**Hand-over after the visit: driverless tool carrier for vegetable beds**

The customer is a small firm that builds machinery to order, one grower at a time. Its growers can't find hands for weeding and scouting. They want a light, battery-electric, four-wheeled field robot that straddles one bed and carries a tool along it. The firm expects to build about 20 a year.

**What the growers' fields fix**
- Wheelings are 1,520 mm apart, centre to centre.
- Crop up to 1,050 mm wide and 500 mm tall must pass underneath untouched.
- The headland is 3.5 m deep, and the robot must change beds within it.
- Slopes reach 10 degrees. Clods and ruts are about 25 mm high, and all four wheels must keep driving over them.
- Work is outdoors, in dust and showers. Electrical housings should be IP65.

**What it must do**
- Carry 35 kg of tools, hung on M8 screws. We may set the pattern.
- Travel at 1 m/s and run 4 hours on a charge, with a pack that one person can change.
- Weigh about 85 kg empty, to spare the soil and the people loading it.
- Fit a trailer bed of 2.8 x 2.0 m.
- Have emergency stops to ISO 13850, within reach of someone walking behind on either side. A stopped robot must hold on the slope, yet be pushable with a flat battery.

**Money and making**
- Parts and materials should stay near 10,000 Australian dollars.
- Wearing parts should be on sale in a country town, because a robot waiting for a special part in the season is lost income.
- The firm's trade is welded tube frames, with a small machine shop behind it. There is no money for dies or moulds made for this job, and only one welder, so few different weldments please.

# The design

## What the field asks of each wheel

The pieces add up to about 95 kg, so I size for 95 + 35 = 130 kg, or 319 N a wheel.

- **Slope:** 130 x 9.81 x sin 10° / 4 x 0.365 m = 20.2 N m a wheel.
- **Turning on the spot:** the tyres scrub sideways. With a wheelbase of 1,780 mm, a wheel stands 1,170 mm from the middle. The driving share of its grip is 890 / 1,170 = 0.76. At a friction of 0.8 that is 0.8 x 319 x 0.76 x 0.365 = 71 N m; at 1.12 it is 99 N m.

The turn sizes the drive, not the hill.

## Changing beds in 3.5 m

| Option | At the brief's limits | Verdict |
|---|---|---|
| Two steered wheels, 35° lock | Outer front wheel runs on a 4.4 m radius | Far too wide |
| Four steered wheels | Turns on the spot, but four more gearmotors of 1.95 kg add 7.8 kg before any pivots | Too heavy and dear |
| Fixed wheels, sides driven at different speeds | Sweeps a 3.0 m circle | Chosen |

The price is tyre scrub and high torque in turns.

## Four bicycle rear ends

Wheels of 730 mm roll over clods, and the cost aim and country-town spares point to fat-bicycle parts: wheel, 26 x 4.0 tyre, chain and coil shock. Each corner is therefore the sprung rear half of a bicycle. A front corner is a rear one turned half round, so one jig serves all four; only the side of the tie ear changes.

| Way to keep four wheels down | Result |
|---|---|
| Rigid frame | A wheel unloads on a rut unless the frame twists |
| Side frames that rock | Wheels follow, but the deck needs a linkage to hold it between the sides |
| Sprung arm at each corner | Chosen: no linkage across the bed |

The arm is 446 mm long and swings 6°, giving 47 mm at the wheel. The 61 N/mm shock, with 120 N of preload, reaches 120 + 61 x 22.4 = 1,490 N. At the wheel this is 60 to 640 N. Laden sag is about 13 mm, leaving 34 mm for a bump.

A rocker joins the seat stay to the shock. At full stroke its hub sees about 105 MPa in 2.66 mm S235 plate.

## A drive that stays on the frame

The gearmotor gives 0.29 N m at 8,000 rpm through 72:1. Fitted straight to the wheel it would give 0.29 x 72 x 0.8 = 17 N m, less than the slope needs. A 12:48 chain stage makes it 66 N m rated and 110 N m peak at the 21 A limit. Speed is 8,000 / 288 = 27.8 rpm, or 1.06 m/s.

The motor sits on the side frame, so its leads don't flex. The arm's pivot lies almost on the line from pinion to axle, so chain centres change by less than 0.3 mm over the travel. Slots in the motor plate set the tension.

Peak chain pull is 27.5 N m / 24.5 mm = 1.12 kN. Hung 85 mm from the gearhead's face, it would put 95 N m, or 350 MPa, into the 14 mm shaft. A separate pinion shaft in a 6902 bearing cuts the overhang to 20.5 mm from the bearing's middle: 23 N m, 69 MPa.

The sprocket bolts to the hub's six-bolt disc flange, because a freewheel passes no reverse torque. The hub's freewheel thread stays bare.

## Bridging the bed

Two blue side frames of 28.6 mm rails and 25.4 mm square uprights are joined by two cross tubes. Each cross tube carries half the tool, plus about 150 N of deck, equipment and tubing. Ignoring the braces, that is 83 N m on about 1,010 mm³ at a bolt hole: 82 MPa, or 246 MPa in a threefold jolt. S235 could yield, so these tubes are S355.

In a turn each tyre pushes sideways with 0.8 x 319 x 0.65 = 166 N, 737 mm below the cross tube. Unbraced, that 122 N m would pry on a saddle 32 mm high held by one M8 bolt, so at each corner a brace runs down to the lower rail.

The 12 mm plywood deck is cheap, and boxes screw on anywhere. Two folded tool rails below offer four M8 nuts, 262 x 400 mm apart.

## Making twenty a year

| Pieces | Material | Process and what it asks |
|---|---|---|
| Rails, uprights, corner-frame tubes | S235 | Sawn, coped or drilled, welded in jigs |
| Cross tubes | S355 | Sawn and drilled |
| Chainstays; seat stays | S235; S355 | Bent, ends pressed flat |
| Braces; tie rods | S235; S355 | Ends pressed flat and pierced |
| Cheeks, dropouts, rockers, yoke and motor plates | S235 | Laser-cut from two thicknesses, 2.66 and 4.76 mm |
| Tool rails; brackets | S355; S235 | Laser-cut and folded |
| Wheel sprocket | C45 | Laser-cut, tooth tapers ground |
| Shafts, link and crush sleeves | C45 | Turned; keyseats milled in the pinion shafts |
| Pinion | C45 | Turned, milled, keyway broached, hardened |
| Saddles, brace blocks | 6061-T6 | Milled to seat on round tube |
| Motor adapters, shock spacers | 6061-T6 | Turned |
| Pivot bushes | Phosphor bronze | Turned |
| Pivot housings, bosses | S235 | Turned, bores finished after welding |
| Driver and controller boards | FR4 | Etched and populated |
| Deck; upstands | Plywood; pine | Routed; sawn |

Bought besides the bicycle parts: gearmotors, bearings, battery, enclosures, switchgear, stop stations, receiver, antenna, modem, camera and laptop.

## Power, leads and stopping

The pack holds 25.9 V x 40 Ah = 1,036 Wh. Two thumb screws hold its 5.4 kg. Motor leads leave the front box through split glands, cross the deck and come down beside the uprights.

Any stop button drops the contactor and sets the motor brakes. Releasing it starts nothing. Each brake holds 0.3 x 288 = 86 N m at the wheel, and a hand lever frees it for pushing.

## Building and servicing

1. Weld and coat the frames, then fit bearings, arms and shocks.
2. Slide two corners onto each top rail and bolt them to the lower rail.
3. Join the sides with cross tubes, braces and ties.
4. Add drives, wheels and chains.
5. Fit the tool rails, deck, camera and stop stations, then boxes and leads, and the battery last.

A wheel slides out of its open slots, away from the robot's middle, once its nuts are loose and the chain is off.

## Check against the brief

| Target | Verdict |
|---|---|
| Wheelings 1,520 mm | Met |
| Crop 1,050 x 500 mm | Met: 1,184 mm between motors; 539 mm under the braces at the crop's edge, at full bump, or 514 mm with the wheels in 25 mm ruts |
| Headland 3.5 m | Met for room: 3.0 m circle. Turns at a friction of 0.8 exceed the continuous rating, so they must be short |
| 10° slope, driving and holding | Met: 20.2 N m against 66 driving and 86 braked |
| 25 mm clods and ruts | 34 mm of bump and 13 mm of droop when laden, but only about 7 mm of droop empty, so the frame must tilt a little over a full rut; to be tested, and softer springs worked out if a wheel stops driving |
| 35 kg of tools on M8 | Cross tubes calculated; whole load path to be tested |
| 1 m/s | Met: 1.06 |
| 4 h, pack changed by one person | 1,036 / 250 W = 4.1 h, but only from a new pack run flat; the mean draw is to be tested, and a larger pack worked out unless it is well below 250 W. Pack change met: 5.4 kg, two thumb screws and a plug |
| 85 kg empty | Missed: about 95, though the hubs carry no freewheels or spoke guards, which would sit idle and add 2 kg. Will the firm accept 95 kg, plus the parts still to be added below? |
| Trailer 2.8 x 2.0 m | Met: 2.51 x 1.76 m |
| Dust, showers, IP65 | Boxes, stop stations, gearmotors, battery, contactor, fuse holder, antenna and the modem's inline plug bought to IP65. The gearmotors need the rating themselves, as a box would trap their heat and shut in the brake levers. Missed for the laptop, which lies open on the deck; the battery's plug, modem and camera have no stated IP rating. The laptop must go into an IP65 case, its cooling to be worked out; the rest must be bought so or boxed too |
| Stops to ISO 13850, pushable when flat | Reach missed for someone behind a rear wheel: the buttons are 0.87 m ahead of the tyre's back edge. They are in reach from beside the deck. These two must stay for whoever is at the laptop or battery, and a second pair must be added at the tyres' rear edge; the arms that carry it there, clear of the wheels, and its leads are to be worked out. Hand releases fitted; stop function and pushing effort to be tested |
| Country-town spares | Tyres, tubes, chains, shocks and bearings are trade items, but local stock is to be confirmed, and a 142-link chain may need two boxed lengths; missed for pinions, sprockets and pivot bushes, which the firm makes: a full spare set goes with each robot, and the firm must replace what is used. Missed too for the gearmotors, whose brushes wear: the maker must state their life, and a spare gearmotor must be kept with each robot |
| 10,000 dollars | Not costed, so the parts must be priced before release; served by bicycle parts, the plywood deck and one corner design |
| 20 a year, no special dies, one welder | No special dies needed. Seven kinds of weldment, with one jig for all four corner frames; welding hours not costed, and still to be worked out against one welder's year |

Two risks remain. The chains have no guard or tensioner, so they need covers before work near people and regular checks. The covers must clear the swinging arms, and their shape is to be worked out. The brakes also act through the chains, so a broken chain frees its wheel. The other three then hold the 10° slope with 4 x 20.2 / 3 = 27 N m each, against 86.

The second pair of stop stations, the chain covers, the laptop's case and the protection of the battery's plug, modem and camera are not yet in the model that follows, and all of them hold up its release.

design.py (build123d, millimetres) builds the pieces and their assembly, and ends with product, the parts list, where each made piece names the folder of its shop programs. Its other words: bodies: what moves as one, the first standing still; joins: how the copies of a body hold; joints: a tree, each at 0 in the pose drawn; stops: copies that meet at the end of a range; loops: pins that close a linkage; couples: gears, screws, belts and cables; rolls: how it runs on the floor; springs: their two ends; cables: drawn only; order: each copy with the way it comes from, and how far; show: about six seconds of the product at work; along: threaded on before the wire is fixed; carries: the load of its use; yearly: how many are made in a year; spec: the ratings, loads, sizes and flows of such a product; drives: what moves each axis; tools: tool points with their payload. Part 1 of 3:

FILE: design.py
"""Four-wheel field robot: the sprung rear halves of four fat bicycles on two side frames, bridged by a plywood deck.

x runs across the bed, y along the row (the front is -y), z up. Each wheel has its own gearmotor and chain;
the robot turns by driving its two sides at different speeds. Places given as (y, z) are those of a rear
corner seen from the side; a front corner is the same, turned half round.
"""
from math import acos, atan2, cos, degrees, hypot, pi, radians, sin, sqrt, tan

from build123d import *


BASE = (Align.CENTER, Align.CENTER, Align.MIN)
HANG = (Align.CENTER, Align.CENTER, Align.MAX)


def step(start, length, angle):
    """The point that lies length away from start, at angle."""
    return (start[0] + length * cos(radians(angle)), start[1] + length * sin(radians(angle)))


def heading(a, b):
    return degrees(atan2(b[1] - a[1], b[0] - a[0]))


def span(a, b):
    return hypot(b[0] - a[0], b[1] - a[1])


def less(a, b):
    return (a[0] - b[0], a[1] - b[1])


# ---------------------------------------------------------------- stock and holes
SHEET, PLATE = 2.66, 4.76
CLEAR = {3: 3.4, 4: 4.5, 5: 5.5, 6: 6.6, 8: 9}
WASHER = {6: (6.4, 12, 1.6), 8: (8.4, 16, 1.6), 12: (13, 24, 2.5)}
# Sealed bearings: bore, outside, width, and the inner ring's outside
BEARINGS = {"6001": (12, 28, 8, 17.1), "6203": (17, 40, 12, 24.4), "6902": (15, 28, 7, 19.2)}
HUB_BEARING, PIVOT_BEARING, DRIVE_BEARING = BEARINGS["6001"], BEARINGS["6203"], BEARINGS["6902"]
BEARING_FIT = 0.01  # off each journal and seat: the inner rings slide on against a shoulder, the outer rings are pressed in
SEAT_SPARE = 0.3  # the last bearing of a shaft is pressed home by its inner ring, so that none is preloaded
EDGE, FINE_EDGE, AXLE_EDGE = 0.5, 0.3, 1

# ---------------------------------------------------------------- main sizes
TRACK, WHEELBASE, TYRE_R = 1520, 1780, 365
AXLE = (WHEELBASE / 2, TYRE_R)
DECK_W, DECK_L, DECK_T, DECK_TOP = 1486, 690, 12, 762
DECK_UNDER = DECK_TOP - DECK_T

# ---------------------------------------------------------------- side frames and cross tubes
SQUARE, UPRIGHT_WALL, CROSS_WALL, SQUARE_R = 25.4, 1.5, 2.4, 3
# Where a bolt crosses a square tube, a sleeve is pressed through one wall and bears on the other; in a cross tube it fills the upper wall, which is in compression
CRUSH_HOLE, CRUSH_TIGHT = {6: 10, 8: 13}, 0.04
RAIL_D, RAIL_WALL = 28.575, 1.5
TOP_RAIL_Z, TOP_RAIL_L = DECK_UNDER - SQUARE / 2, 664
LOW_RAIL_X, LOW_RAIL_L, LOW_RAIL_NOTCH = (SQUARE + RAIL_D) / 2, 760, 44
RAIL_SLEEVE_D, RAIL_SLEEVE_HOLE = 15.875, 16
RAIL_PLUG_D, RAIL_PLUG_L = 25.4, 28
MOTOR = (184, 405)
UPRIGHT_PITCH, UPRIGHT_FOOT = 124, 282
UPRIGHT_L = TOP_RAIL_Z - UPRIGHT_FOOT
CROSS_Y = 318
SADDLE_L, SADDLE_W, SADDLE_H, SADDLE_LIP = 50, 31.75, 31.75, 10
SPIGOT, SPIGOT_L, SPIGOT_R = 20.1, 30, 2
CROSS_L = TRACK - 2 * SADDLE_L
SADDLE_TAP = 24
KNOB_XS = (-281, -131, 131, 281)
STOP_X = 620
BRACKET_BOLT_X = 18  # either side of the middle of a camera or stop bracket
# Two channels under the inner knobs carry a tool from both cross tubes, on four M8 nuts
TOOL_RAIL_X, TOOL_NUT_Y = KNOB_XS[2], 200
TOOL_RAIL_W, TOOL_RAIL_H, TOOL_RAIL_SHEET, TOOL_RAIL_BEND, TOOL_RAIL_END, TOOL_RAIL_END_R = 42, 20, 2.28, 2.5, 12, 4
TOOL_WEB_W, TOOL_FLANGE_L = TOOL_RAIL_W - 2 * (TOOL_RAIL_SHEET + TOOL_RAIL_BEND), 2 * CROSS_Y - SQUARE - 2

# Braces and ties are tubes with their ends pressed flat.
FLAT_RUN = 1.2  # diameters from the flat to the round
VENT, VENT_AT = 3, 68  # lets the hollow breathe in the coating oven
BRACE_D, BRACE_WALL, BRACE_FLAT, BRACE_END = 25.4, 1.2, 32, 15
TIE_D, TIE_WALL, TIE_FLATS, TIE_END = 12.7, 1.2, (66, 28), 12
BLOCK_T, BLOCK_H, BLOCK_LIP, BLOCK_EYE, BLOCK_TAP = 19.05, 25.4, 8, 58, 20
LUG_W, LUG_DROP = 36, 13

# ---------------------------------------------------------------- corner frame
BRACKET, SHELL_D, SHELL_WALL, SHELL_L = (385, 358), 41.275, 3.5, 100  # a 100 mm bottom-bracket shell, left empty
SEAT_ANGLE, SEAT_D, SEAT_L, FRAME_WALL = 70, 34.925, 426, 1.5
TOP_AT, TOP_L = 375, 205
STRUT_D, STRUT_AT, STRUT_ON_TOP = 31.75, 230, 185
DOWN_AT, DOWN_ANGLE, DOWN_L, DOWN_BOLT = 30, 108, 112, 100
FRAME_SPACER_D, FRAME_SPACER_HOLE = 12.7, 13  # carries the frame bolt's squeeze from cheek to cheek
SOCKET_D, SOCKET_WALL, SOCKET_MOUTH = 31.75, 1.3, 281
EAR_TRIM = 5  # a coped end stops this far short of the axis that it meets
TOP_ROOT = step(BRACKET, TOP_AT, SEAT_ANGLE)
STRUT_FOOT, STRUT_HEAD = step(BRACKET, STRUT_AT, SEAT_ANGLE), step(TOP_ROOT, STRUT_ON_TOP, SEAT_ANGLE + 90)
STRUT_ANGLE, STRUT_L = heading(STRUT_FOOT, STRUT_HEAD), span(STRUT_FOOT, STRUT_HEAD)
DOWN_ROOT = step(BRACKET, DOWN_AT, SEAT_ANGLE)
STRUT_COPES, DOWN_COPE = (180 + SEAT_ANGLE - STRUT_ANGLE, 90 + SEAT_ANGLE - STRUT_ANGLE), 180 + SEAT_ANGLE - DOWN_ANGLE
FRAME_BOLT = step(DOWN_ROOT, DOWN_BOLT, DOWN_ANGLE)
SOCKET_ROOT = step(STRUT_FOOT, (TOP_RAIL_Z - STRUT_FOOT[1]) / sin(radians(STRUT_ANGLE)), STRUT_ANGLE)
SOCKET_L = SOCKET_ROOT[0] - SOCKET_MOUTH
CHEEK_X = SEAT_D / 2 + SHEET
CHEEK_OUTLINE = [((354, 328), 24), ((420, 334), 30), ((478, 376), 26), ((476, 428), 24), ((424, 440), 12), ((484, 610), 40),
                 ((470, 660), 14), ((438, 660), 14), ((434, 590), 40), ((400, 528), 20), ((346, 528), 14), ((346, 462), 30), ((366, 400), 40)]
CHEEK_SLOTS, CHEEK_SLOT_W, CHEEK_SLOT_AHEAD = ((76, 160), (192, 226)), 9, 13
WELD_PLAY = 0.2  # weld beads are left off
LOOP_WIRE, LOOP_W, LOOP_L, LOOP_R, LOOP_ANGLE = 6.35, 58, 68, 14, 248
LOOP_CORNERS = [(0, LOOP_W / 2), (LOOP_L, LOOP_W / 2), (LOOP_L, -LOOP_W / 2), (0, -LOOP_W / 2)]
EAR_W, EAR_HOLE_X, EAR_NOTCH_R = 20, 40, 22
COLLAR_D, COLLAR_H = 42, 14
CAP_DEEP, DOWN_CAP_DEEP = 12, 5

# ---------------------------------------------------------------- suspension
# The pivot lies on the line from the pinion to the axle at half bump, so the chain's centres stay within 0.3 over the whole travel.
PIVOT, HOUSING_D, HOUSING_L = (445, 398), 46, 76
PIVOT_SEAT_Z, HOUSING_BORE = HOUSING_L / 2 - PIVOT_BEARING[2], 35
# One M12 bolt clamps yoke plates, washers and inner rings against the hollow shaft's shoulders
PIVOT_WASHER_D, PIVOT_WASHER_T, PIVOT_WASHER_TIGHT, PIVOT_SHAFT_D, PIVOT_HOLE = 24, 3, 0.02, 22.225, 12.3
YOKE_PLAY = 0.15  # a side, until the bolt is tightened
YOKE_X = HOUSING_L / 2 + PIVOT_WASHER_T + YOKE_PLAY
PIVOT_END = HOUSING_L / 2 + PIVOT_WASHER_T - 0.2
HUB_SPACING = 190  # fat-bike rear spacing
DROPOUT_X = HUB_SPACING / 2 + PLATE
CHAINSTAY_D, CHAINSTAY_WALL, CHAINSTAY_R, CHAINSTAY_FLAT = 22.225, 1.5, 35, 32
CHAINSTAY_Y, CHAINSTAY_HALF, CHAINSTAY_KNEE, CHAINSTAY_L = 497, 80, 248, 353
CHAINSTAY_BOW = (CHAINSTAY_Y, TYRE_R)
YOKE_W, YOKE_L, YOKE_ANGLE = 34, span(PIVOT, CHAINSTAY_BOW), heading(PIVOT, CHAINSTAY_BOW)
STAY_PIVOT = (836, 421)
STAY_D, STAY_WALL, STAY_R, STAY_FLAT, STAY_END = 15.875, 1.6, 47.6, 30, 13
STAY_HALF, STAY_KNEE, STAY_PLAY, STAY_EYE = 66, 285, 0.3, 10
DROPOUT_OUTLINE = [((820, 346), 4), ((912, 346), 4), ((912, 384), 4), ((866, 392), 20), ((846, 434), 10), ((824, 434), 10)]
AXLE_SLOT = 12.2
# The shock moves 0.52 to 0.43 of the wheel's way; the wheel's force rises steadily from 60 to 640 N, against 170 empty and 260 laden.
ROCKER_PIVOT, ROCKER_REAR, ROCKER_FRONT = (454, 642), (553, 666), (383, 640)
ROCKER_X, ROCKER_END_R, ROCKER_HUB_R, PIN_HOLE = 26.5, 10.5, 17, 8.2
ROCKER_WINDOWS = ((-42, 9), (-24, 12), (27, 13), (48, 11), (68, 9))  # along the arm, diameter
BOSS_D, BOSS_BORE, BOSS_L = 22.225, 15, 50
LINK_PIN_D, BUSH_L, BUSH_FLANGE = 12, 12, 1.2
STAY_ANGLE = heading(ROCKER_REAR, STAY_PIVOT)
STAY_TOP = step(ROCKER_REAR, (BOSS_D + STAY_D) / 2, STAY_ANGLE)
STAY_L = span(STAY_TOP, STAY_PIVOT) + STAY_END
SHOCK_L, SHOCK_ANGLE, SHOCK_STROKE = 125, 87, 22.4
SHOCK_EYE_D, SHOCK_EYE_W = 20, 24
SHOCK_FOOT = step(ROCKER_FRONT, -SHOCK_L, SHOCK_ANGLE)
SPRING_FROM, SPRING_TO, SPRING_D, SPRING_WIRE, SPRING_TURNS = 20, 92, 32, 5, 7
DAMPER_END, DAMPER_BORE, PISTON_AT, SHROUD_D = 66, 16, 60, 37
SWING = 6  # degrees of the swingarm that use up the shock's stroke

# ---------------------------------------------------------------- wheel: z along the axle, the sprocket on +z
RIM_SEAT_R, RIM_W, RIM_WALL, RIM_WELL_R, RIM_LIP_R = 279.5, 80, 2.2, 272, 286.5  # ETRTO 559
RIM_HALF = [(RIM_WELL_R, 20), (RIM_SEAT_R - RIM_WALL, 28), (RIM_SEAT_R - RIM_WALL, RIM_W / 2), (RIM_LIP_R, RIM_W / 2),
            (RIM_LIP_R, RIM_W / 2 - 2.5), (RIM_SEAT_R, RIM_W / 2 - 2.5), (RIM_SEAT_R, 27.3), (RIM_WELL_R + RIM_WALL, 19.3)]
RIM_SECTION = RIM_HALF + [(r, -z) for r, z in reversed(RIM_HALF)]
SPOKES, SPOKE_D, SPOKE_CROSS, SPOKE_STAGGER = 36, 2, 3, 12  # the usual lacing
SPOKE_HOLE, NIPPLE_HOLE, VALVE_HOLE, VALVE_ANGLE = 2.6, 4.5, 8.5, 15
NIPPLE_D, NIPPLE_HEAD_R, NIPPLE_L, NIPPLE_GRIP = 4, 3, 16, 14
TAPE_R, TAPE_T, TAPE_W = 278.2, 0.8, 50.6  # keeps the tube off the nipples
CASING_R, CASING_T, KNOB_H, KNOB_PITCHES = 49.5, 3, 3.5, 72
KNOB_SIZE, KNOB_ROWS = (18, 9), ((0, 4, 0), (18, -4, 25), (37, 4, -25), (57, -3, 15))  # angle from the crown, lead, skew
HUB_HALF, HUB_BARREL_D, HUB_NECK_D, HUB_SHOULDER_D = 70, 32, 36, 46
FLANGE_D, FLANGE_Z, FLANGE_T, SPOKE_CIRCLE = 69, 36.5, 3, 60
FREEWHEEL_THREAD, FREEWHEEL_SEAT = 34.925, 44  # the stock hub's 1.375 x 24 freewheel thread, left bare
FREEWHEEL_RELIEF_D, FREEWHEEL_RELIEF, FREEWHEEL_THREAD_L = 33.2, 3.3, 13  # measured from the seat
GUARD_SPIGOT, GUARD_SPIGOT_L = 38, 1.3  # the stock hub's seat for a spoke guard; guard and freewheel are not fitted
DISC_CIRCLE, DISC_SPIGOT, DISC_FLANGE_D, DISC_FLANGE_T = 44, 34, 54, 10  # ISO six-bolt disc flange, M5
HUB_END, HUB_BORE = FREEWHEEL_SEAT + FREEWHEEL_THREAD_L, 24  # the shell ends with its freewheel thread
HUB_SEATS = (HUB_BEARING[2] - HUB_END, HUB_HALF - HUB_BEARING[2])
AXLE_L, AXLE_THREAD, AXLE_BODY_D = 240, 22, 16
SPACER_D = 17  # bears on a bearing's inner ring only

# ---------------------------------------------------------------- drive: z outward from the wheel's plane
CHAIN_Z, PITCH, ROLLER_D, CHAIN_GAP, CHAIN_LINKS = 65, 12.7, 7.75, 3.3, 142  # 1/2 x 1/8 inch bicycle chain
PINION_TEETH, SPROCKET_TEETH, TOOTH_T = 12, 48, 2.66
TOOTH_SEAT_R, TOOTH_HIGH, TOOTH_TAPER, TOOTH_TAPER_L = 3.95, 3.4, 0.5, 3  # ISO 606; the height is over the chord, and both sides taper to the tip
TOOTH_Z = CHAIN_Z - TOOTH_T / 2
CHAIN_CENTRES, CHAIN_ANGLE = span(MOTOR, AXLE), heading(MOTOR, AXLE)
MOTOR_PLATE_L, MOTOR_PLATE_H, MOTOR_BOLT_DZ, MOTOR_SLIDE = 162, 66, 20, 12  # its slots
GEARHEAD_D, GEARHEAD_L, GEARHEAD_FACE, GEARHEAD_CIRCLE, GEARHEAD_PILOT, GEAR_RATIO = 56, 56, -20, 45, 32, 72
GEARHEAD_SHAFT_D, GEARHEAD_SHAFT_L = 14, 30
MOTOR_D, MOTOR_L, ENCODER_D, ENCODER_L, ENCODER_LAP = 52, 72, 57, 20, 28
MOTOR_FACE = GEARHEAD_FACE - GEARHEAD_L
ADAPTER_NOSE_D, ADAPTER_BORE, ADAPTER_END = 35, 25, 48
DRIVE_SEAT_Z = ADAPTER_END - DRIVE_BEARING[2]
# A keyed sleeve, pressed on the pinion shaft, slides over the gearhead's shaft
COUPLING_D, COUPLING_FROM, COUPLING_TO, COUPLING_TIGHT = 23.812, -16.5, 38, 0.03
PINION_HUB_D, PINION_END, PINION_NOSE_D, GRUB_Z = 30, 80, 19, 57
KEY, KEY_L, KEY_SUNK, KEY_ROOM = 5, 25, 3, 2.3  # DIN 6885
KEYS = [(GEARHEAD_SHAFT_D, -4), (GEARHEAD_SHAFT_D, 24.5), (DRIVE_BEARING[0], 65)]  # shaft and z: at the gearhead, in the sleeve, under the pinion

# Turned outlines: the z at which each begins, then (diameter, z at its end) for each step.
RAIL_SLEEVE = (0, [(RAIL_SLEEVE_D, LOW_RAIL_X + RAIL_D / 2 - CHEEK_X + 0.5)], [(8.5, None)])
CRUSH_SLEEVES = {bolt: (0, [(d + CRUSH_TIGHT, SQUARE - CROSS_WALL)], [(CLEAR[bolt], None)]) for bolt, d in CRUSH_HOLE.items()}
UPRIGHT_SLEEVE = (0, [(CRUSH_HOLE[6] + CRUSH_TIGHT, SQUARE - UPRIGHT_WALL)], [(CLEAR[6], None)])
FRAME_SPACER = (-SEAT_D / 2, [(FRAME_SPACER_D, SEAT_D / 2)], [(CLEAR[8], None)])
PIVOT_SEAT, PIVOT_JOURNAL = PIVOT_BEARING[1] - BEARING_FIT, PIVOT_BEARING[0] - BEARING_FIT
PIVOT_HOUSING = (-HOUSING_L / 2, [(HOUSING_D, HOUSING_L / 2)], [(PIVOT_SEAT, -PIVOT_SEAT_Z), (HOUSING_BORE, PIVOT_SEAT_Z - SEAT_SPARE), (PIVOT_SEAT, None)])
PIVOT_SHAFT = (-PIVOT_END, [(PIVOT_JOURNAL, -PIVOT_SEAT_Z), (PIVOT_SHAFT_D, PIVOT_SEAT_Z), (PIVOT_JOURNAL, PIVOT_END)], [(PIVOT_HOLE, None)])
PIVOT_WASHER = (0, [(PIVOT_WASHER_D, PIVOT_WASHER_T)], [(PIVOT_JOURNAL - PIVOT_WASHER_TIGHT, None)])
LINK_BOSS = (-BOSS_L / 2, [(BOSS_D, BOSS_L / 2)], [(BOSS_BORE, None)])
LINK_BUSH = (-BUSH_L, [(BOSS_BORE + 0.04, 0), (20, BUSH_FLANGE)], [(LINK_PIN_D, None)])
LINK_SLEEVE = (-ROCKER_X, [(LINK_PIN_D - 0.1, ROCKER_X)], [(PIN_HOLE, None)])
STAY_BUSH = (0, [(STAY_EYE - 0.08, 2 * STAY_WALL + 2 * STAY_PLAY), (17, 2 * STAY_WALL + 2 * STAY_PLAY + 2.3)], [(6.2, None)])
# Two spacers meet inside each eye of the shock, so that the bolt clamps them and leaves the eye free
UPPER_SPACER = (0, [(LINK_PIN_D - 0.06, SHOCK_EYE_W / 2 + 0.2), (17, ROCKER_X)], [(PIN_HOLE, None)])
LOWER_SPACER = (0, [(LINK_PIN_D - 0.06, SHOCK_EYE_W / 2 + 0.2), (17, SEAT_D / 2)], [(PIN_HOLE, None)])
HUB = (-HUB_END, [(FREEWHEEL_THREAD, -FREEWHEEL_SEAT - FREEWHEEL_RELIEF),
                   (FREEWHEEL_RELIEF_D, -FREEWHEEL_SEAT - GUARD_SPIGOT_L), (GUARD_SPIGOT, -FREEWHEEL_SEAT), (HUB_SHOULDER_D, -FLANGE_Z - FLANGE_T),
                   (FLANGE_D, -FLANGE_Z), (HUB_BARREL_D, FLANGE_Z), (FLANGE_D, FLANGE_Z + FLANGE_T), (HUB_NECK_D, TOOTH_Z - DISC_FLANGE_T),
                   (DISC_FLANGE_D, TOOTH_Z), (DISC_SPIGOT, HUB_HALF)],
       [(HUB_BEARING[1], HUB_SEATS[0]), (HUB_BORE, HUB_SEATS[1]), (HUB_BEARING[1], None)])
WHEEL_AXLE = (-AXLE_L / 2, [(HUB_BEARING[0], HUB_SEATS[0]), (AXLE_BODY_D, HUB_SEATS[1]), (HUB_BEARING[0], AXLE_L / 2)], [])
AXLE_SPACER, FREEWHEEL_SPACER = ((start, [(SPACER_D, HUB_SPACING / 2)], [(12.1, None)]) for start in (HUB_HALF, HUB_END))
ADAPTER = (GEARHEAD_FACE, [(GEARHEAD_D, SQUARE / 2), (ADAPTER_NOSE_D, ADAPTER_END)],
           [(GEARHEAD_PILOT + 0.05, GEARHEAD_FACE + 3), (ADAPTER_BORE, DRIVE_SEAT_Z - SEAT_SPARE), (DRIVE_BEARING[1] - BEARING_FIT, None)])
COUPLING_SLEEVE = (COUPLING_FROM, [(COUPLING_D, COUPLING_TO)], [(GEARHEAD_SHAFT_D, None)])
PINION_SHAFT = (GEARHEAD_FACE + GEARHEAD_SHAFT_L + 0.5,
                [(GEARHEAD_SHAFT_D + COUPLING_TIGHT, COUPLING_TO), (PINION_NOSE_D, DRIVE_SEAT_Z), (DRIVE_BEARING[0] - BEARING_FIT, PINION_END)], [])

# ---------------------------------------------------------------- on the deck: (x, y) of each middle
SIDE_BOARD, SIDE_BOARD_SIZE = (-723, -40), (30, 560, 97)
REAR_BOARD, REAR_BOARD_SIZE = (-512, -30), (392, 20, 90)
SIDE_BOARD_SCREWS, REAR_BOARD_SCREWS = (-210, -70, 110, 230), (-130, 0, 130)
WOOD_PILOT, PILOT_DEPTH, CABLE_WAY, CABLE_WAY_D = 2.6, 30, (50, 22), 25
BATTERY_SIZE, BATTERY_LID_H, BATTERY_BOLT_Y = (186, 265, 78), 17, 70
# The pack is pushed home into the corner of the upstands, which brings its threads over the thumb screws.
BATTERY = (SIDE_BOARD[0] + (SIDE_BOARD_SIZE[0] + BATTERY_SIZE[0]) / 2, REAR_BOARD[1] - (REAR_BOARD_SIZE[1] + BATTERY_SIZE[1]) / 2)
DRIVE_BOX, DRIVE_BOX_SIZE = (-97, -145), (215, 165, 110)
CONTROL_BOX, CONTROL_BOX_SIZE = (-152, 160), (200, 200, 135)
BOX_WALL, BOX_R, LID_H, POST_IN, BOX_BOSS_H, GLAND_Z = 3, 7, 20, 9, 7, 62  # the boxes' insides
BOX_RIM, BOX_RIM_H = 1.5, 10
BOX_SCREWS = [(a * 60, b * 45) for a in (-1, 1) for b in (-1, 1)]
DRIVE_GLANDS = [(180, 42), (180, 0), (180, -42), (0, -20), (0, 20), (90, 33), (90, -7)]  # the way a wall faces, and the place along it
CONTROL_GLANDS = [(270, 22), (270, 62), (180, 40), (0, -30), (180, -52)]
# Split glands: thread, body, bore, and the nut's flats. The last three of the control box are small, for thin leads
GLAND_SIZES, SMALL_GLANDS, GLAND_PLAY = {"Gland": (25, 33, 13, 30), "Small gland": (16, 23, 9.4, 21)}, 3, 0.3
GLAND_KINDS = ["Gland"] * (len(DRIVE_GLANDS) + len(CONTROL_GLANDS) - SMALL_GLANDS) + ["Small gland"] * SMALL_GLANDS
GLAND_HOLES = [GLAND_SIZES[kind][0] + GLAND_PLAY for kind in GLAND_KINDS]
SEAL_WASHER = (4.5, 7, 1)
O_RING_BORE, O_RING_CORD, O_RING_GROOVE = 90, 3, (4, 2.3)  # under the antenna, round its stud and screws
LAPTOP_PAD, LAPTOP_PAD_X = (25, 150, 3), 120
STOP_BOX_SIZE, STOP_HOLE, STOP_LEAD_Z, STOP_SCREWS = (68, 68, 53), 22.3, 20, [(-24, -24), (24, 24)]
STOP_DROP, STOP_Y = 58, 66  # from the rear cross tube's underside to the station's foot
BOARD_T = 1.6
DRIVER_SIZE, DRIVER_X = (90, 130), 48
DRIVER_HOLES = [(a * 39, b * 59) for a in (-1, 1) for b in (-1, 0, 1)]
DRIVER_PLUGS = {"supply": (-29, -3), "motor 1": (17, 22), "motor 2": (17, -32), "encoder 1": (18, 58), "encoder 2": (18, -58), "control": (-11, 58)}
CONTROLLER_SIZE, CONTROLLER_AT = (130, 90), (10, -38)
CONTROLLER_HOLES = [(x, b * 39) for x in (-59, -19.5, 59) for b in (-1, 1)]
CONTROLLER_PLUGS = {"supply": (-58, -26), "coil": (-58, -14), "left stop": (-58, 2), "right stop": (-58, 20),
                    "left": (2, 38), "right": (36, 38), "receiver": (-32, 38), "usb": (52, 0)}
RECEIVER_SIZE, RECEIVER_AT = (70, 44), (-45, 52)
RECEIVER_HOLES = [(a * 31, b * 18) for a in (-1, 1) for b in (-1, 1)]
ANTENNA_D, ANTENNA_H, ANTENNA_SCREWS = 125, 27, [(a * 25, b * 25) for a in (-1, 1) for b in (-1, 1)]
MODEM_SIZE, MODEM_AT, MODEM_SCREWS = (150, 80, 12), (5, 14), [(-50, 0), (50, 0)]
LAPTOP, LAPTOP_SIZE = (322, 122), (325, 240, 18)
CONTACTOR, CONTACTOR_SCREW_Y, CONTACTOR_H, STUDS = (-228, 2), 31, 50, [(-12, -8), (12, -8)]
FUSE, FUSE_SCREW_Y = (-282, -226), 18
PLUG = (-410, -150)
LEAD_PLUG, LEAD_PLUG_SIZE = (-57, 29), (20, 9, 9)  # on the drive box's front wall
HARNESS_OFF, HARNESS_TIES, TIE_BAND = SQUARE / 2 + 4.5, (540, 630), 4.8
HANGER_W, HANGER_BEND = 62, 2.5  # the camera's bracket and the stop stations'
CAMERA_DROP, CAMERA_TILT, CAMERA_SHELF, CAMERA_SEAT_IN = 46, 30, 38, 12

# Places worked out from the above
TIE_Z = DECK_UNDER - SQUARE - TIE_WALL
EAR = step(BRACKET, (TIE_Z - TIE_WALL - SHEET / 2 - BRACKET[1]) / sin(radians(SEAT_ANGLE)), SEAT_ANGLE)
TIE_FROM, TIE_TO = (KNOB_XS[-1], CROSS_Y), (TRACK / 2 - EAR_HOLE_X, EAR[0])
TIE_L = span(TIE_FROM, TIE_TO) + 2 * TIE_END
BRACE_Y = CROSS_Y - SQUARE / 2
BRACE_FROM, BRACE_TO = (335, DECK_UNDER - SQUARE - LUG_DROP), (TRACK / 2 + LOW_RAIL_X - BLOCK_EYE, FRAME_BOLT[1])
BRACE_L = span(BRACE_FROM, BRACE_TO) + 2 * BRACE_END
BLOCK_Y = BRACE_Y + BLOCK_T / 2
CHAINSTAY_PATH = (CHAINSTAY_HALF, CHAINSTAY_KNEE, DROPOUT_X + CHAINSTAY_WALL, CHAINSTAY_L)
STAY_PATH = (STAY_HALF, STAY_KNEE, DROPOUT_X + STAY_PLAY + STAY_WALL, STAY_L)
DECK_BOLT_XS = [a * STOP_X + b * BRACKET_BOLT_X for a in (-1, 1) for b in (-1, 1)]
CROSS_BOLTS = [(x, 8) for x in KNOB_XS] + [(x, 6) for x in (*DECK_BOLT_XS, -BRACKET_BOLT_X, BRACKET_BOLT_X)]
UPRIGHT_BOLTS = [TOP_RAIL_Z - MOTOR[1] + a * MOTOR_BOLT_DZ for a in (-1, 1)]
DECK_BOLTS = [(x, b * CROSS_Y) for b in (-1, 1) for x in DECK_BOLT_XS] + [(a * BRACKET_BOLT_X, -CROSS_Y) for a in (-1, 1)]
KNOB_HOLES = [(x, b * CROSS_Y) for b in (-1, 1) for x in KNOB_XS]
BOARD_SCREWS = [(SIDE_BOARD[0], SIDE_BOARD[1] + y) for y in SIDE_BOARD_SCREWS] + [(REAR_BOARD[0] + x, REAR_BOARD[1]) for x in REAR_BOARD_SCREWS]
BATTERY_BOLTS = [(BATTERY[0], BATTERY[1] + b * BATTERY_BOLT_Y) for b in (-1, 1)]
BOX_FIXINGS = [(box[0] + x, box[1] + y) for box in (DRIVE_BOX, CONTROL_BOX) for x, y in BOX_SCREWS]
GEAR_FIXINGS = [(at[0], at[1] + b * y) for at, y in ((CONTACTOR, CONTACTOR_SCREW_Y), (FUSE, FUSE_SCREW_Y)) for b in (-1, 1)]
DRIVER_BOSSES = [(a * DRIVER_X + x, y) for a in (-1, 1) for x, y in DRIVER_HOLES]
CONTROL_BOSSES = [(at[0] + x, at[1] + y) for at, holes in ((CONTROLLER_AT, CONTROLLER_HOLES), (RECEIVER_AT, RECEIVER_HOLES)) for x, y in holes]


# ================================================================ sketches that several pieces share
def stepped(start, steps, end, way, edge):
    """(radius, z) along a row of steps, with every corner that stands out broken. way: 1 outside, -1 in a bore."""
    points, z = [], start
    for k, (d, to) in enumerate(steps):
        to, r = end if to is None else to, d / 2
        before, after = (way * (d - steps[j][0]) / 2 if 0 <= j < len(steps) else edge for j in (k - 1, k + 1))
        before, after = min(before, edge), min(after, edge)
        points += [(r - way * before, z), (r, z + before)] if before > 0 else [(r, z)]
        points += [(r, to - after), (r - way * after, to)] if after > 0 else [(r, to)]
        z = to
    return points


def turned_outline(outline, edge=EDGE):
    """The outside and the bore of a turned piece, each from its lower end up."""
    start, outside, bore = outline
    end = outside[-1][1]
    return stepped(start, outside, end, 1, edge), stepped(start, bore, end, -1, edge) if bore else [(0, start), (0, end)]


def half_section(outline, edge=EDGE):
    outside, bore = turned_outline(outline, edge)
    with BuildSketch(Plane.XZ) as section:
        Polygon(*outside, *reversed(bore), align=None)
    return section.sketch


def ring(d, wall, plane=Plane.YZ):
    with BuildSketch(plane) as section:
        Circle(d / 2)
        Circle(d / 2 - wall, mode=Mode.SUBTRACT)
    return section.sketch


def square_section(wall):
    with BuildSketch(Plane.YZ) as section:
        RectangleRounded(SQUARE, SQUARE, SQUARE_R)
        RectangleRounded(SQUARE - 2 * wall, SQUARE - 2 * wall, SQUARE_R - wall, mode=Mode.SUBTRACT)
    return section.sketch


def rounded_outline(corners, origin):
    """A plate's outline from its corners, each with its radius."""
    with BuildSketch() as outline:
        Polygon(*[less(at, origin) for at, _ in corners], align=None)
        for at, radius in corners:
            fillet(outline.vertices().sort_by_distance((*less(at, origin), 0))[0], radius)
    return outline.sketch


def pitch_radius(teeth):
    return PITCH / 2 / sin(pi / teeth)


def tip_radius(teeth):
    return PITCH / 2 / tan(pi / teeth) + TOOTH_HIGH


def toothed(teeth):
    """An ISO 606 chain wheel with a gap on +x: each roller seat runs tangentially into two flanks."""
    turn, wrap, flank = 360 / teeth, 130 - 90 / teeth, 0.13 * ROLLER_D * (teeth + 2)
    seat, tip = (pitch_radius(teeth), 0), tip_radius(teeth)
    root, centre = step(seat, TOOTH_SEAT_R, 180 - wrap / 2), step(seat, TOOTH_SEAT_R + flank, 180 - wrap / 2)
    away = hypot(*centre)
    top = step((0, 0), tip, heading((0, 0), centre) - degrees(acos((tip ** 2 + away ** 2 - flank ** 2) / (2 * tip * away))))
    next_root, next_top = (step((0, 0), hypot(*at), turn - heading((0, 0), at)) for at in (root, top))
    with BuildLine() as tooth:
        ThreePointArc((root[0], -root[1]), step(seat, -TOOTH_SEAT_R, 0), root)
        RadiusArc(root, top, -flank)
        RadiusArc(top, next_top, -tip)
        RadiusArc(next_top, next_root, -flank)
    return Face(Wire([edge.rotate(Axis.Z, k * turn) for k in range(teeth) for edge in tooth.edges()]))


def tooth_tapers(teeth, z):
    """What is taken off both sides of the teeth, so that they lead the chain on."""
    tip = tip_radius(teeth)
    with BuildSketch(Plane.XZ) as tapers:
        for face, way in ((z, 1), (z + TOOTH_T, -1)):
            Polygon((tip - 2 * TOOTH_TAPER_L, face - way * TOOTH_TAPER), (tip + TOOTH_TAPER_L, face - way * TOOTH_TAPER),
                    (tip + TOOTH_TAPER_L, face + 2 * way * TOOTH_TAPER), align=None)
    return tapers.sketch


def keyseat(shaft_d, z):
    with BuildSketch(Plane.YZ.offset(shaft_d / 2 - KEY_SUNK)) as seat:
        with Locations((0, z)):
            SlotOverall(KEY_L, KEY, rotation=90)
    return seat.sketch


def keyway(bore, start, end):
    with Locations((0, 0, start)):
        Box(bore / 2 + KEY_ROOM, KEY, end - start, align=(Align.MIN, Align.CENTER, Align.MIN), mode=Mode.SUBTRACT)


def cope(host_d, angle, at=0.0, way=1):
    """Fits the end of a tube along x to a tube whose axis crosses it at x = at, at angle in the xz plane; way -1 for the far end."""
    with Locations((at, 0, 0)):
        Cylinder(host_d / 2, 6 * host_d, rotation=(0, 90 - angle, 0), mode=Mode.SUBTRACT)
    normal = Vector(sin(radians(angle)), 0, -cos(radians(angle))) * way
    split(bisect_by=Plane(Vector(at, 0, 0) + normal * EAR_TRIM, z_dir=normal), keep=Keep.TOP)


def pressed_end(d, wall, flat):
    """A tube's end pressed shut: flat from x = 0, thin along y, and round again FLAT_RUN diameters past the flat."""
    width, run = pi * (d - wall) / 2 + wall, FLAT_RUN * d
    with BuildPart() as end:
        with BuildSketch(Plane.YZ):
            RectangleRounded(2 * wall, width, 0.1)
        extrude(amount=flat)
        with BuildSketch(Plane.YZ.offset(flat)):
            RectangleRounded(2 * wall, width, 0.1)
        with BuildSketch(Plane.YZ.offset(flat + run)):
            RectangleRounded(d, d, d / 2 - 0.05)
        loft(ruled=True)
        with BuildSketch(Plane.YZ.offset(flat + 1)):
            RectangleRounded(0.4, width - 2 * wall - 0.3, 0.1)
        with BuildSketch(Plane.YZ.offset(flat + run)):
            RectangleRounded(d - 2 * wall, d - 2 * wall, d / 2 - wall - 0.05)
        loft(ruled=True, mode=Mode.SUBTRACT)
    return end.part


def hoop_corners(path):
    """The corners of a U-shaped stay: its bow lies on the y axis and its legs run toward +x."""
    half, knee, spread, length = path
    side = [(length, spread), (knee, spread), (0, half)]
    return side + [(x, -y) for x, y in reversed(side)]


def flat_ended_hoop(d, wall, radius, flat, path):
    corners, short = hoop_corners(path), flat + FLAT_RUN * d
    first, last = ((x - short, y) for x, y in (corners[0], corners[-1]))
    end = pressed_end(d, wall, flat)
    with BuildPart() as hoop:
        with BuildLine():
            FilletPolyline(first, *corners[1:-1], last, radius=radius)
        sweep(ring(d, wall, Plane((*first, 0), z_dir=(-1, 0, 0))))
        with Locations(*[Pos(x, y) * Rot(0, 0, 180) for x, y in (corners[0], corners[-1])]):
            add(end)
    return hoop.part


def flat_ended_tube(d, wall, length, flats, holes, from_end):
    first, last = (flat + FLAT_RUN * d for flat in flats)
    ends = [pressed_end(d, wall, flat) for flat in flats]
    with BuildPart() as tube:
        extrude(ring(d, wall, Plane.YZ.offset(first)), length - first - last)
        add(ends[0])
        with Locations(Pos(length, 0) * Rot(0, 0, 180)):
            add(ends[1])
        for x, hole in zip((from_end, length - from_end, length - VENT_AT), (*holes, VENT)):
            with Locations(Pos(x, 0) * Rot(90, 0, 0)):
                Hole(hole / 2)
    return tube.part


# ================================================================ side frames, cross tubes, braces
def make_top_rail():
    with BuildPart() as rail:
        extrude(ring(RAIL_D, RAIL_WALL), TOP_RAIL_L / 2, both=True)
        with Locations((-CROSS_Y, 0), (CROSS_Y, 0)):
            Hole(CLEAR[8] / 2)
    return rail.part


def make_lower_rail():
    """Both ends are cut back on -z to lie on the corner frames' cheeks."""
    with BuildPart() as rail:
        extrude(ring(RAIL_D, RAIL_WALL), LOW_RAIL_L / 2, both=True)
        with Locations(*[(a * LOW_RAIL_L / 2, 0, CHEEK_X - LOW_RAIL_X) for a in (-1, 1)]):
            Box(2 * LOW_RAIL_NOTCH, 2 * RAIL_D, RAIL_D, align=HANG, mode=Mode.SUBTRACT)
        with Locations((-FRAME_BOLT[0], 0), (FRAME_BOLT[0], 0)):
            Hole(RAIL_SLEEVE_HOLE / 2)
        with Locations((-BLOCK_Y, 0), (BLOCK_Y, 0)):
            Hole(CLEAR[8] / 2)
    return rail.part


def make_rail_sleeve():
    with BuildPart() as sleeve:  # keeps the bolt from crushing the rail
        revolve(half_section(RAIL_SLEEVE), Axis.Z)
    return sleeve.part


def make_rail_plug():
    with BuildPart() as plug:  # takes the squeeze of a bolt that crosses a rail
        Cylinder(RAIL_PLUG_D / 2, RAIL_PLUG_L, rotation=(0, 90, 0))
        Hole(CLEAR[8] / 2)
    return plug.part


def make_upright():
    with BuildPart() as upright:
        extrude(square_section(UPRIGHT_WALL), UPRIGHT_L)
        cope(RAIL_D, 90)
        with Locations(*[Pos(x, 0) * Rot(90, 0, 0) for x in UPRIGHT_BOLTS]):
            Hole(CLEAR[6] / 2)
            Cylinder(CRUSH_HOLE[6] / 2, SQUARE, align=HANG, mode=Mode.SUBTRACT)
    return upright.part


def make_cross_tube():
    with BuildPart() as tube:
        extrude(square_section(CROSS_WALL), CROSS_L / 2, both=True)
        for x, bolt in CROSS_BOLTS:
            with Locations((x, 0)):
                Hole(CLEAR[bolt] / 2)
                Cylinder(CRUSH_HOLE[bolt] / 2, SQUARE, align=BASE, mode=Mode.SUBTRACT)
        with Locations(*[Pos(a * (CROSS_L - SPIGOT_L) / 2, 0) * Rot(90, 0, 0) for a in (-1, 1)]):
            Hole(CLEAR[6] / 2)
    return tube.part


def make_upright_sleeve():
    with BuildPart() as sleeve:
        revolve(half_section(UPRIGHT_SLEEVE, FINE_EDGE), Axis.Z)
    return sleeve.part


def make_small_crush_sleeve():
    with BuildPart() as sleeve:
        revolve(half_section(CRUSH_SLEEVES[6], FINE_EDGE), Axis.Z)
    return sleeve.part


def make_large_crush_sleeve():
    with BuildPart() as sleeve:
        revolve(half_section(CRUSH_SLEEVES[8], FINE_EDGE), Axis.Z)
    return sleeve.part


def make_brace_lug():
    with BuildPart() as lug:
        with BuildSketch() as outline:
            with Locations((0, LUG_DROP)):
                Rectangle(LUG_W, LUG_DROP + 14, align=(Align.CENTER, Align.MAX))
            fillet(outline.vertices().group_by(Axis.Y)[0], 12)
            Circle(CLEAR[8] / 2, mode=Mode.SUBTRACT)
        extrude(amount=PLATE)
    return lug.part


def make_tube_saddle():
    """Plugs a cross tube (on +x) and seats on a rail socket (along z); +y is up."""
    with BuildPart() as saddle:
        with BuildSketch():
            with Locations((SADDLE_LIP, SQUARE / 2)):
                Rectangle(SADDLE_L - SADDLE_LIP, SADDLE_H, align=(Align.MIN, Align.MAX))
            Circle(SOCKET_D / 2, mode=Mode.SUBTRACT)
        extrude(amount=SADDLE_W / 2, both=True)
        with BuildSketch(Plane.YZ.offset(SADDLE_L)):
            RectangleRounded(SPIGOT, SPIGOT, SPIGOT_R)
        extrude(amount=SPIGOT_L)
        chamfer(saddle.faces().sort_by(Axis.X)[-1].edges(), EDGE)
        with Locations((SADDLE_L + SPIGOT_L / 2, 0)):
            Hole(CLEAR[6] / 2)
        with Locations(Plane.YZ):
            Cylinder(4, SOCKET_D / 2 + SADDLE_TAP, align=BASE, mode=Mode.SUBTRACT)  # M8
    return saddle.part


def make_brace_block():
    """Seats on the lower rail (along z) and takes the foot of a brace."""
    with BuildPart() as block:
        with BuildSketch():
            with Locations((BLOCK_LIP, 0)):
                Rectangle(BLOCK_EYE + BLOCK_H / 2 - BLOCK_LIP, BLOCK_H, align=(Align.MIN, Align.CENTER))
            Circle(RAIL_D / 2, mode=Mode.SUBTRACT)
        extrude(amount=BLOCK_T / 2, both=True)
        with Locations((BLOCK_EYE, 0)):
            Hole(CLEAR[8] / 2)
        with Locations(Plane.YZ):
            Cylinder(4, RAIL_D / 2 + BLOCK_TAP, align=BASE, mode=Mode.SUBTRACT)  # M8
    return block.part


def make_brace():
    return flat_ended_tube(BRACE_D, BRACE_WALL, BRACE_L, (BRACE_FLAT, BRACE_FLAT), (CLEAR[8], CLEAR[8]), BRACE_END)


def make_tie_rod():
    return flat_ended_tube(TIE_D, TIE_WALL, TIE_L, TIE_FLATS, (CLEAR[8], CLEAR[6]), TIE_END)


def make_tool_rail():
    """A channel along y whose web runs on under both cross tubes; z = 0 is their underside."""
    half, middle = (TOOL_RAIL_W - TOOL_RAIL_SHEET) / 2, -TOOL_RAIL_SHEET / 2
    top = TOOL_RAIL_H - TOOL_RAIL_SHEET
    with BuildPart() as rail:
        with BuildSketch(Plane.XZ):
            with BuildLine():
                FilletPolyline((-half, top), (-half, middle), (half, middle), (half, top), radius=TOOL_RAIL_BEND + TOOL_RAIL_SHEET / 2)
            trace(line_width=TOOL_RAIL_SHEET)
        extrude(amount=TOOL_FLANGE_L / 2, both=True)
        with BuildSketch():
            RectangleRounded(TOOL_WEB_W, 2 * (CROSS_Y + TOOL_RAIL_END), TOOL_RAIL_END_R)
        extrude(amount=-TOOL_RAIL_SHEET)
        with Locations(*[(0, b * y) for y in (CROSS_Y, TOOL_NUT_Y) for b in (-1, 1)]):
            Hole(CLEAR[8] / 2)
    return rail.part


# ================================================================ corner frame
def make_bracket_shell():
    with BuildPart() as shell:
        extrude(ring(SHELL_D, SHELL_WALL, Plane.XY), SHELL_L / 2, both=True)
    return shell.part


def make_seat_tube():
    with BuildPart() as tube:
        extrude(ring(SEAT_D, FRAME_WALL), SEAT_L)
        cope(SHELL_D, 90)
    return tube.part


def make_top_tube():
    with BuildPart() as tube:
        extrude(ring(STRUT_D, FRAME_WALL), TOP_L)
        cope(SEAT_D, 90)
    return tube.part


def make_frame_strut():
    with BuildPart() as tube:
        extrude(ring(STRUT_D, FRAME_WALL, Plane.YZ.offset(-STRUT_D)), STRUT_L + 2 * STRUT_D)
        cope(SEAT_D, STRUT_COPES[0])
        cope(STRUT_D, STRUT_COPES[1], STRUT_L, -1)
    return tube.part


def make_down_tube():
    with BuildPart() as tube:
        extrude(ring(SEAT_D, FRAME_WALL, Plane.YZ.offset(-SEAT_D)), DOWN_L + SEAT_D)
        cope(SEAT_D, DOWN_COPE)
        with Locations(Pos(DOWN_BOLT, 0) * Rot(90, 0, 0)):
            Hole(FRAME_SPACER_HOLE / 2)
    return tube.part


def make_frame_spacer():
    with BuildPart() as spacer:
        revolve(half_section(FRAME_SPACER, FINE_EDGE), Axis.Z)
    return spacer.part


def make_rail_socket():
    with BuildPart() as tube:
        extrude(ring(SOCKET_D, SOCKET_WALL, Plane.YZ.offset(-SOCKET_D)), SOCKET_L + SOCKET_D)
        cope(STRUT_D, STRUT_ANGLE)
        with Locations(Pos(SOCKET_ROOT[0] - CROSS_Y, 0) * Rot(90, 0, 0)):
            Hole(CLEAR[8] / 2)
    return tube.part


def make_cheek():
    """Lies on the seat tube and down tube, and carries both fixed pivots and the shock's foot."""
    holes = [(BRACKET, SHELL_D + WELD_PLAY), (PIVOT, HOUSING_D + WELD_PLAY), (ROCKER_PIVOT, BOSS_D + WELD_PLAY), (SHOCK_FOOT, PIN_HOLE + WELD_PLAY), (FRAME_BOLT, CLEAR[8])]
    outline = rounded_outline(CHEEK_OUTLINE, BRACKET)
    with BuildPart() as cheek:
        with BuildSketch():
            add(outline)
            for at, d in holes:
                with Locations(less(at, BRACKET)):
                    Circle(d / 2, mode=Mode.SUBTRACT)
            for start, end in CHEEK_SLOTS:
                with Locations(Rot(0, 0, SEAT_ANGLE) * Pos((start + end) / 2, CHEEK_SLOT_AHEAD)):
                    SlotOverall(end - start, CHEEK_SLOT_W, mode=Mode.SUBTRACT)
        extrude(amount=SHEET)
    return cheek.part


def make_pivot_housing():
    with BuildPart() as housing:
        revolve(half_section(PIVOT_HOUSING), Axis.Z)
    return housing.part


def make_link_boss():
    with BuildPart() as boss:
        revolve(half_section(LINK_BOSS), Axis.Z)
    return boss.part


def make_tie_ear():
    with BuildPart() as ear:
        with BuildSketch():
            Rectangle(EAR_HOLE_X, EAR_W, align=(Align.MIN, Align.CENTER))
            with Locations((EAR_HOLE_X, 0)):
                Circle(EAR_W / 2)
                Circle(CLEAR[6] / 2, mode=Mode.SUBTRACT)
            with Locations((SEAT_D / 2 - EAR_NOTCH_R, 0)):
                Circle(EAR_NOTCH_R, mode=Mode.SUBTRACT)
        extrude(amount=SHEET)
    return ear.part


def make_stand_loop():
    with BuildPart() as loop:
        with BuildLine():
            FilletPolyline(*LOOP_CORNERS, radius=LOOP_R)
        with BuildSketch(Plane((0, LOOP_W / 2, 0), z_dir=(1, 0, 0))):
            Circle(LOOP_WIRE / 2)
        sweep()
    return loop.part


def make_seat_collar():
    with BuildPart() as collar:
        extrude(ring(COLLAR_D, (COLLAR_D - SEAT_D) / 2, Plane.XY), -COLLAR_H)
        with Locations((0, -COLLAR_D / 2 - 2, -COLLAR_H / 2)):
            Cylinder(5, 24, rotation=(0, 90, 0))
    return collar.part


def make_tube_cap(d, deep=CAP_DEEP):
    """Keeps rain out of a tube that ends upward. Its ribs fold into the bore and are drawn as one band"""
    with BuildPart() as cap:
        revolve(half_section((-deep, [(d - 2 * FRAME_WALL + 0.04, 0), (d, 2)], [])), Axis.Z)
        Cylinder(d / 2 - FRAME_WALL - 1.5, deep, align=HANG, mode=Mode.SUBTRACT)
    return cap.part


# ================================================================ suspension
def make_chainstay():
    hoop = flat_ended_hoop(CHAINSTAY_D, CHAINSTAY_WALL, CHAINSTAY_R, CHAINSTAY_FLAT, CHAINSTAY_PATH)
    with BuildPart() as stay:
        add(hoop)
        Cylinder(VENT / 2, CHAINSTAY_D, align=HANG, mode=Mode.SUBTRACT)  # vents and drains it under the bow, its lowest place
    return stay.part


def make_seat_stay():
    hoop = flat_ended_hoop(STAY_D, STAY_WALL, STAY_R, STAY_FLAT, STAY_PATH)
    with BuildPart() as stay:
        add(hoop)
        with Locations(Pos(STAY_L - STAY_END, 0) * Rot(90, 0, 0)):
            Hole(STAY_EYE / 2)
        with Locations(Pos(STAY_L - VENT_AT, STAY_PATH[2]) * Rot(90, 0, 0)):
            Cylinder(VENT / 2, 2 * STAY_D, mode=Mode.SUBTRACT)
    return stay.part


def make_yoke_plate():
    with BuildPart() as plate:
        with BuildSketch():
            Rectangle(YOKE_L, YOKE_W, align=(Align.MIN, Align.CENTER))
            Circle(YOKE_W / 2)
            Circle(PIVOT_HOLE / 2, mode=Mode.SUBTRACT)
            with Locations((YOKE_L + WELD_PLAY / 2, 0)):
                Circle((CHAINSTAY_D + WELD_PLAY) / 2, mode=Mode.SUBTRACT)
        extrude(amount=PLATE)
    return plate.part


def make_dropout():
    """The slot opens rearward, so the chain draws the axle against its end."""
    outline = rounded_outline(DROPOUT_OUTLINE, AXLE)
    with BuildPart() as dropout:
        with BuildSketch():
            add(outline)
            with Locations((20, 0)):
                SlotCenterToCenter(40, AXLE_SLOT, mode=Mode.SUBTRACT)
            with Locations(less(STAY_PIVOT, AXLE)):
                Circle(6.2 / 2, mode=Mode.SUBTRACT)
        extrude(amount=PLATE)
    return dropout.part


def make_pivot_shaft():
    with BuildPart() as shaft:
        revolve(half_section(PIVOT_SHAFT, FINE_EDGE), Axis.Z)
    return shaft.part


def make_pivot_washer():
    """Pressed on the shaft's end; its chamfer leads the yoke in."""
    with BuildPart() as washer:
        revolve(half_section(PIVOT_WASHER), Axis.Z)
    return washer.part


def make_rocker():
    front, rear = less(ROCKER_FRONT, ROCKER_PIVOT), less(ROCKER_REAR, ROCKER_PIVOT)
    with BuildPart() as rocker:
        with BuildSketch():
            Circle(ROCKER_HUB_R)
            for end in (front, rear):
                way, flare = heading((0, 0), end), degrees(acos((ROCKER_HUB_R - ROCKER_END_R) / hypot(*end)))
                Polygon(step((0, 0), ROCKER_HUB_R, way - flare), step(end, ROCKER_END_R, way - flare),
                        step(end, ROCKER_END_R, way + flare), step((0, 0), ROCKER_HUB_R, way + flare), align=None)
                with Locations(end):
                    Circle(ROCKER_END_R)
            with Locations(front, (0, 0), rear):
                Circle(PIN_HOLE / 2, mode=Mode.SUBTRACT)
            for along_arm, d in ROCKER_WINDOWS:
                with Locations(step((0, 0), abs(along_arm), heading((0, 0), rear if along_arm > 0 else front))):
                    Circle(d / 2, mode=Mode.SUBTRACT)
        extrude(amount=SHEET)
    return rocker.part

def make_link_bush():
    with BuildPart() as bush:
        revolve(half_section(LINK_BUSH, FINE_EDGE), Axis.Z)
    return bush.part


def make_link_sleeve():
    with BuildPart() as sleeve:
        revolve(half_section(LINK_SLEEVE, FINE_EDGE), Axis.Z)
    return sleeve.part


def make_stay_bush():
    with BuildPart() as bush:
        revolve(half_section(STAY_BUSH, FINE_EDGE), Axis.Z)
    return bush.part


def make_upper_shock_spacer():
    with BuildPart() as spacer:
        revolve(half_section(UPPER_SPACER, FINE_EDGE), Axis.Z)
    return spacer.part


def make_lower_shock_spacer():
    with BuildPart() as spacer:
        revolve(half_section(LOWER_SPACER, FINE_EDGE), Axis.Z)
    return spacer.part


def shock_eye(z):
    with Locations((0, 0, z)):
        Cylinder(SHOCK_EYE_D / 2, SHOCK_EYE_W, rotation=(0, 90, 0))
        Cylinder(LINK_PIN_D / 2, SHOCK_EYE_W, rotation=(0, 90, 0), mode=Mode.SUBTRACT)


def make_shock_body():
    with BuildPart() as body:  # the damper's inside
        revolve(half_section((7, [(16, 14), (SPRING_D + 1, SPRING_FROM), (21, DAMPER_END)], [])), Axis.Z)
        with Locations((0, 0, PISTON_AT)):
            Cylinder(DAMPER_BORE / 2, SHOCK_STROKE + 12, align=HANG, mode=Mode.SUBTRACT)
            Cylinder(4.05, DAMPER_END - PISTON_AT, align=BASE, mode=Mode.SUBTRACT)
        shock_eye(0)
    return body.part


def make_shock_rod():
    """Piston, rod, bump stop, spring cap with its dust shroud, and eye."""
    with BuildPart() as rod:
        revolve(half_section((PISTON_AT - 8, [(DAMPER_BORE - 0.1, PISTON_AT), (8, DAMPER_END + SHOCK_STROKE), (16, SPRING_TO), (SHROUD_D, SPRING_TO + 17),
                                              (16, SHOCK_L - 7)], [])), Axis.Z)
        extrude(ring(SHROUD_D, 1.5, Plane.XY.offset(SPRING_TO + 1)), -46)
        shock_eye(SHOCK_L)
    return rod.part


def make_shock_spring():
    length, radius = SPRING_TO - SPRING_FROM, (SPRING_D - SPRING_WIRE) / 2
    with BuildPart() as spring:
        with BuildLine():
            coil = Helix(length / SPRING_TURNS, length, radius, center=(0, 0, SPRING_FROM))
        with BuildSketch(Plane(coil @ 0, z_dir=coil % 0)):
            Circle(SPRING_WIRE / 2)
        sweep(is_frenet=True)
        with Locations((0, 0, SPRING_FROM)):
            Box(2 * SPRING_D, 2 * SPRING_D, length, align=BASE, mode=Mode.INTERSECT)
    return spring.part


# ================================================================ wheel
SPOKE_STEP = 720 / SPOKES
HUB_HOLES = [(side, k * SPOKE_STEP + (SPOKE_STEP / 2 if side < 0 else 0)) for side in (1, -1) for k in range(SPOKES // 2)]
NIPPLE_R = RIM_WELL_R + RIM_WALL + 1.6  # the middle of a nipple's ball seat


def make_hub():
    with BuildPart() as hub:
        revolve(half_section(HUB), Axis.Z)
        with Locations(*[(*step((0, 0), SPOKE_CIRCLE / 2, angle), side * (FLANGE_Z + FLANGE_T / 2)) for side, angle in HUB_HOLES]):
            Cylinder(SPOKE_HOLE / 2, FLANGE_T, mode=Mode.SUBTRACT)
        with Locations((0, 0, TOOTH_Z)), PolarLocations(DISC_CIRCLE / 2, 6):
            Hole(2.5, DISC_FLANGE_T)  # M5
    return hub.part


def make_axle():
    with BuildPart() as axle:
        revolve(half_section(WHEEL_AXLE, AXLE_EDGE), Axis.Z)  # M12 at both ends
    return axle.part


def make_axle_spacer(outline):
    with BuildPart() as spacer:
        revolve(half_section(outline, FINE_EDGE), Axis.Z)
    return spacer.part


def make_rim():
    """Each hole is drilled along its spoke and has a ball seat for the nipple."""
    with BuildPart() as rim:  # the hoop's pinned joint is left off
        with BuildSketch(Plane.XZ):
            Polygon(*RIM_SECTION, align=None)
        revolve(axis=Axis.Z)
        with Locations(*[place * NIPPLE_SEATS[way] for place, way in LACING]):
            Cylinder(NIPPLE_HOLE / 2, 4 * RIM_WALL, align=HANG, mode=Mode.SUBTRACT)
            Sphere(NIPPLE_HEAD_R, mode=Mode.SUBTRACT)
        with Locations(Rot(0, 0, VALVE_ANGLE) * Pos(RIM_WELL_R, 0)):
            Cylinder(VALVE_HOLE / 2, 4 * RIM_WALL, rotation=(0, 90, 0), mode=Mode.SUBTRACT)
    return rim.part


def spoke_line(way):
    """Head, elbow and nipple seat of a spoke that ends at the rim's hole on +x. way 1: it leaves the flange's outer face, -1 the inner."""
    hole = step((0, 0), SPOKE_CIRCLE / 2, way * SPOKE_CROSS * SPOKE_STEP)
    head, elbow = (FLANGE_Z, FLANGE_Z + FLANGE_T + 2.2) if way > 0 else (FLANGE_Z + FLANGE_T, FLANGE_Z - 1.2)
    return Vector(*hole, head), Vector(*hole, elbow), Vector(NIPPLE_R, 0, SPOKE_STAGGER)


def spoke_tip(way):
    _, elbow, seat = spoke_line(way)
    run = (seat - elbow).normalized()
    return seat - run * (NIPPLE_L - NIPPLE_GRIP), run


def spoke(way):
    head, elbow, _ = spoke_line(way)
    with BuildPart() as wire:
        with BuildLine():
            FilletPolyline(head, elbow, spoke_tip(way)[0], radius=1.4)
        with BuildSketch(Plane(head, z_dir=(0, 0, way))):
            Circle(SPOKE_D / 2)
        sweep()
        with Locations(Plane(head, z_dir=(0, 0, -way))):
            Cylinder(1.9, 1, align=BASE)
    return wire.part


def make_outer_spoke():
    return spoke(1)


def make_inner_spoke():
    return spoke(-1)


def make_nipple():
    r, neck = NIPPLE_HEAD_R, -sqrt(NIPPLE_HEAD_R ** 2 - (NIPPLE_D / 2) ** 2)
    with BuildPart() as nipple:
        with BuildSketch(Plane.XZ):
            with BuildLine():
                Polyline((r, 0), (r, 1), (SPOKE_D / 2, 1), (SPOKE_D / 2, -NIPPLE_L), (NIPPLE_D / 2, -NIPPLE_L), (NIPPLE_D / 2, neck))
                RadiusArc((r, 0), (NIPPLE_D / 2, neck), r)
            make_face()
        revolve(axis=Axis.Z)
    return nipple.part


def make_rim_tape():
    with BuildPart() as tape:
        extrude(ring(2 * (TAPE_R + TAPE_T), TAPE_T, Plane.XY), TAPE_W / 2, both=True)
        with Locations(Rot(0, 0, VALVE_ANGLE) * Pos(TAPE_R, 0)):
            Cylinder(VALVE_HOLE / 2, 4 * RIM_WALL, rotation=(0, 90, 0), mode=Mode.SUBTRACT)
    return tape.part


def air_room(inset):
    """The section of the room inside the tyre, less inset."""
    middle, radius = TYRE_R - KNOB_H - CASING_R, CASING_R - CASING_T - inset
    shoulder = step((middle, 0), radius, 116)
    side = [shoulder, (RIM_LIP_R + 2 + inset, 34.5 - inset), (RIM_SEAT_R + inset, 33 - inset)]
    with BuildSketch(Plane.XZ) as room:
        with BuildLine():
            Polyline(*side, *[(r, -z) for r, z in reversed(side)])
            ThreePointArc(shoulder, (middle + radius, 0), (shoulder[0], -shoulder[1]))
        make_face()
    return room.sketch
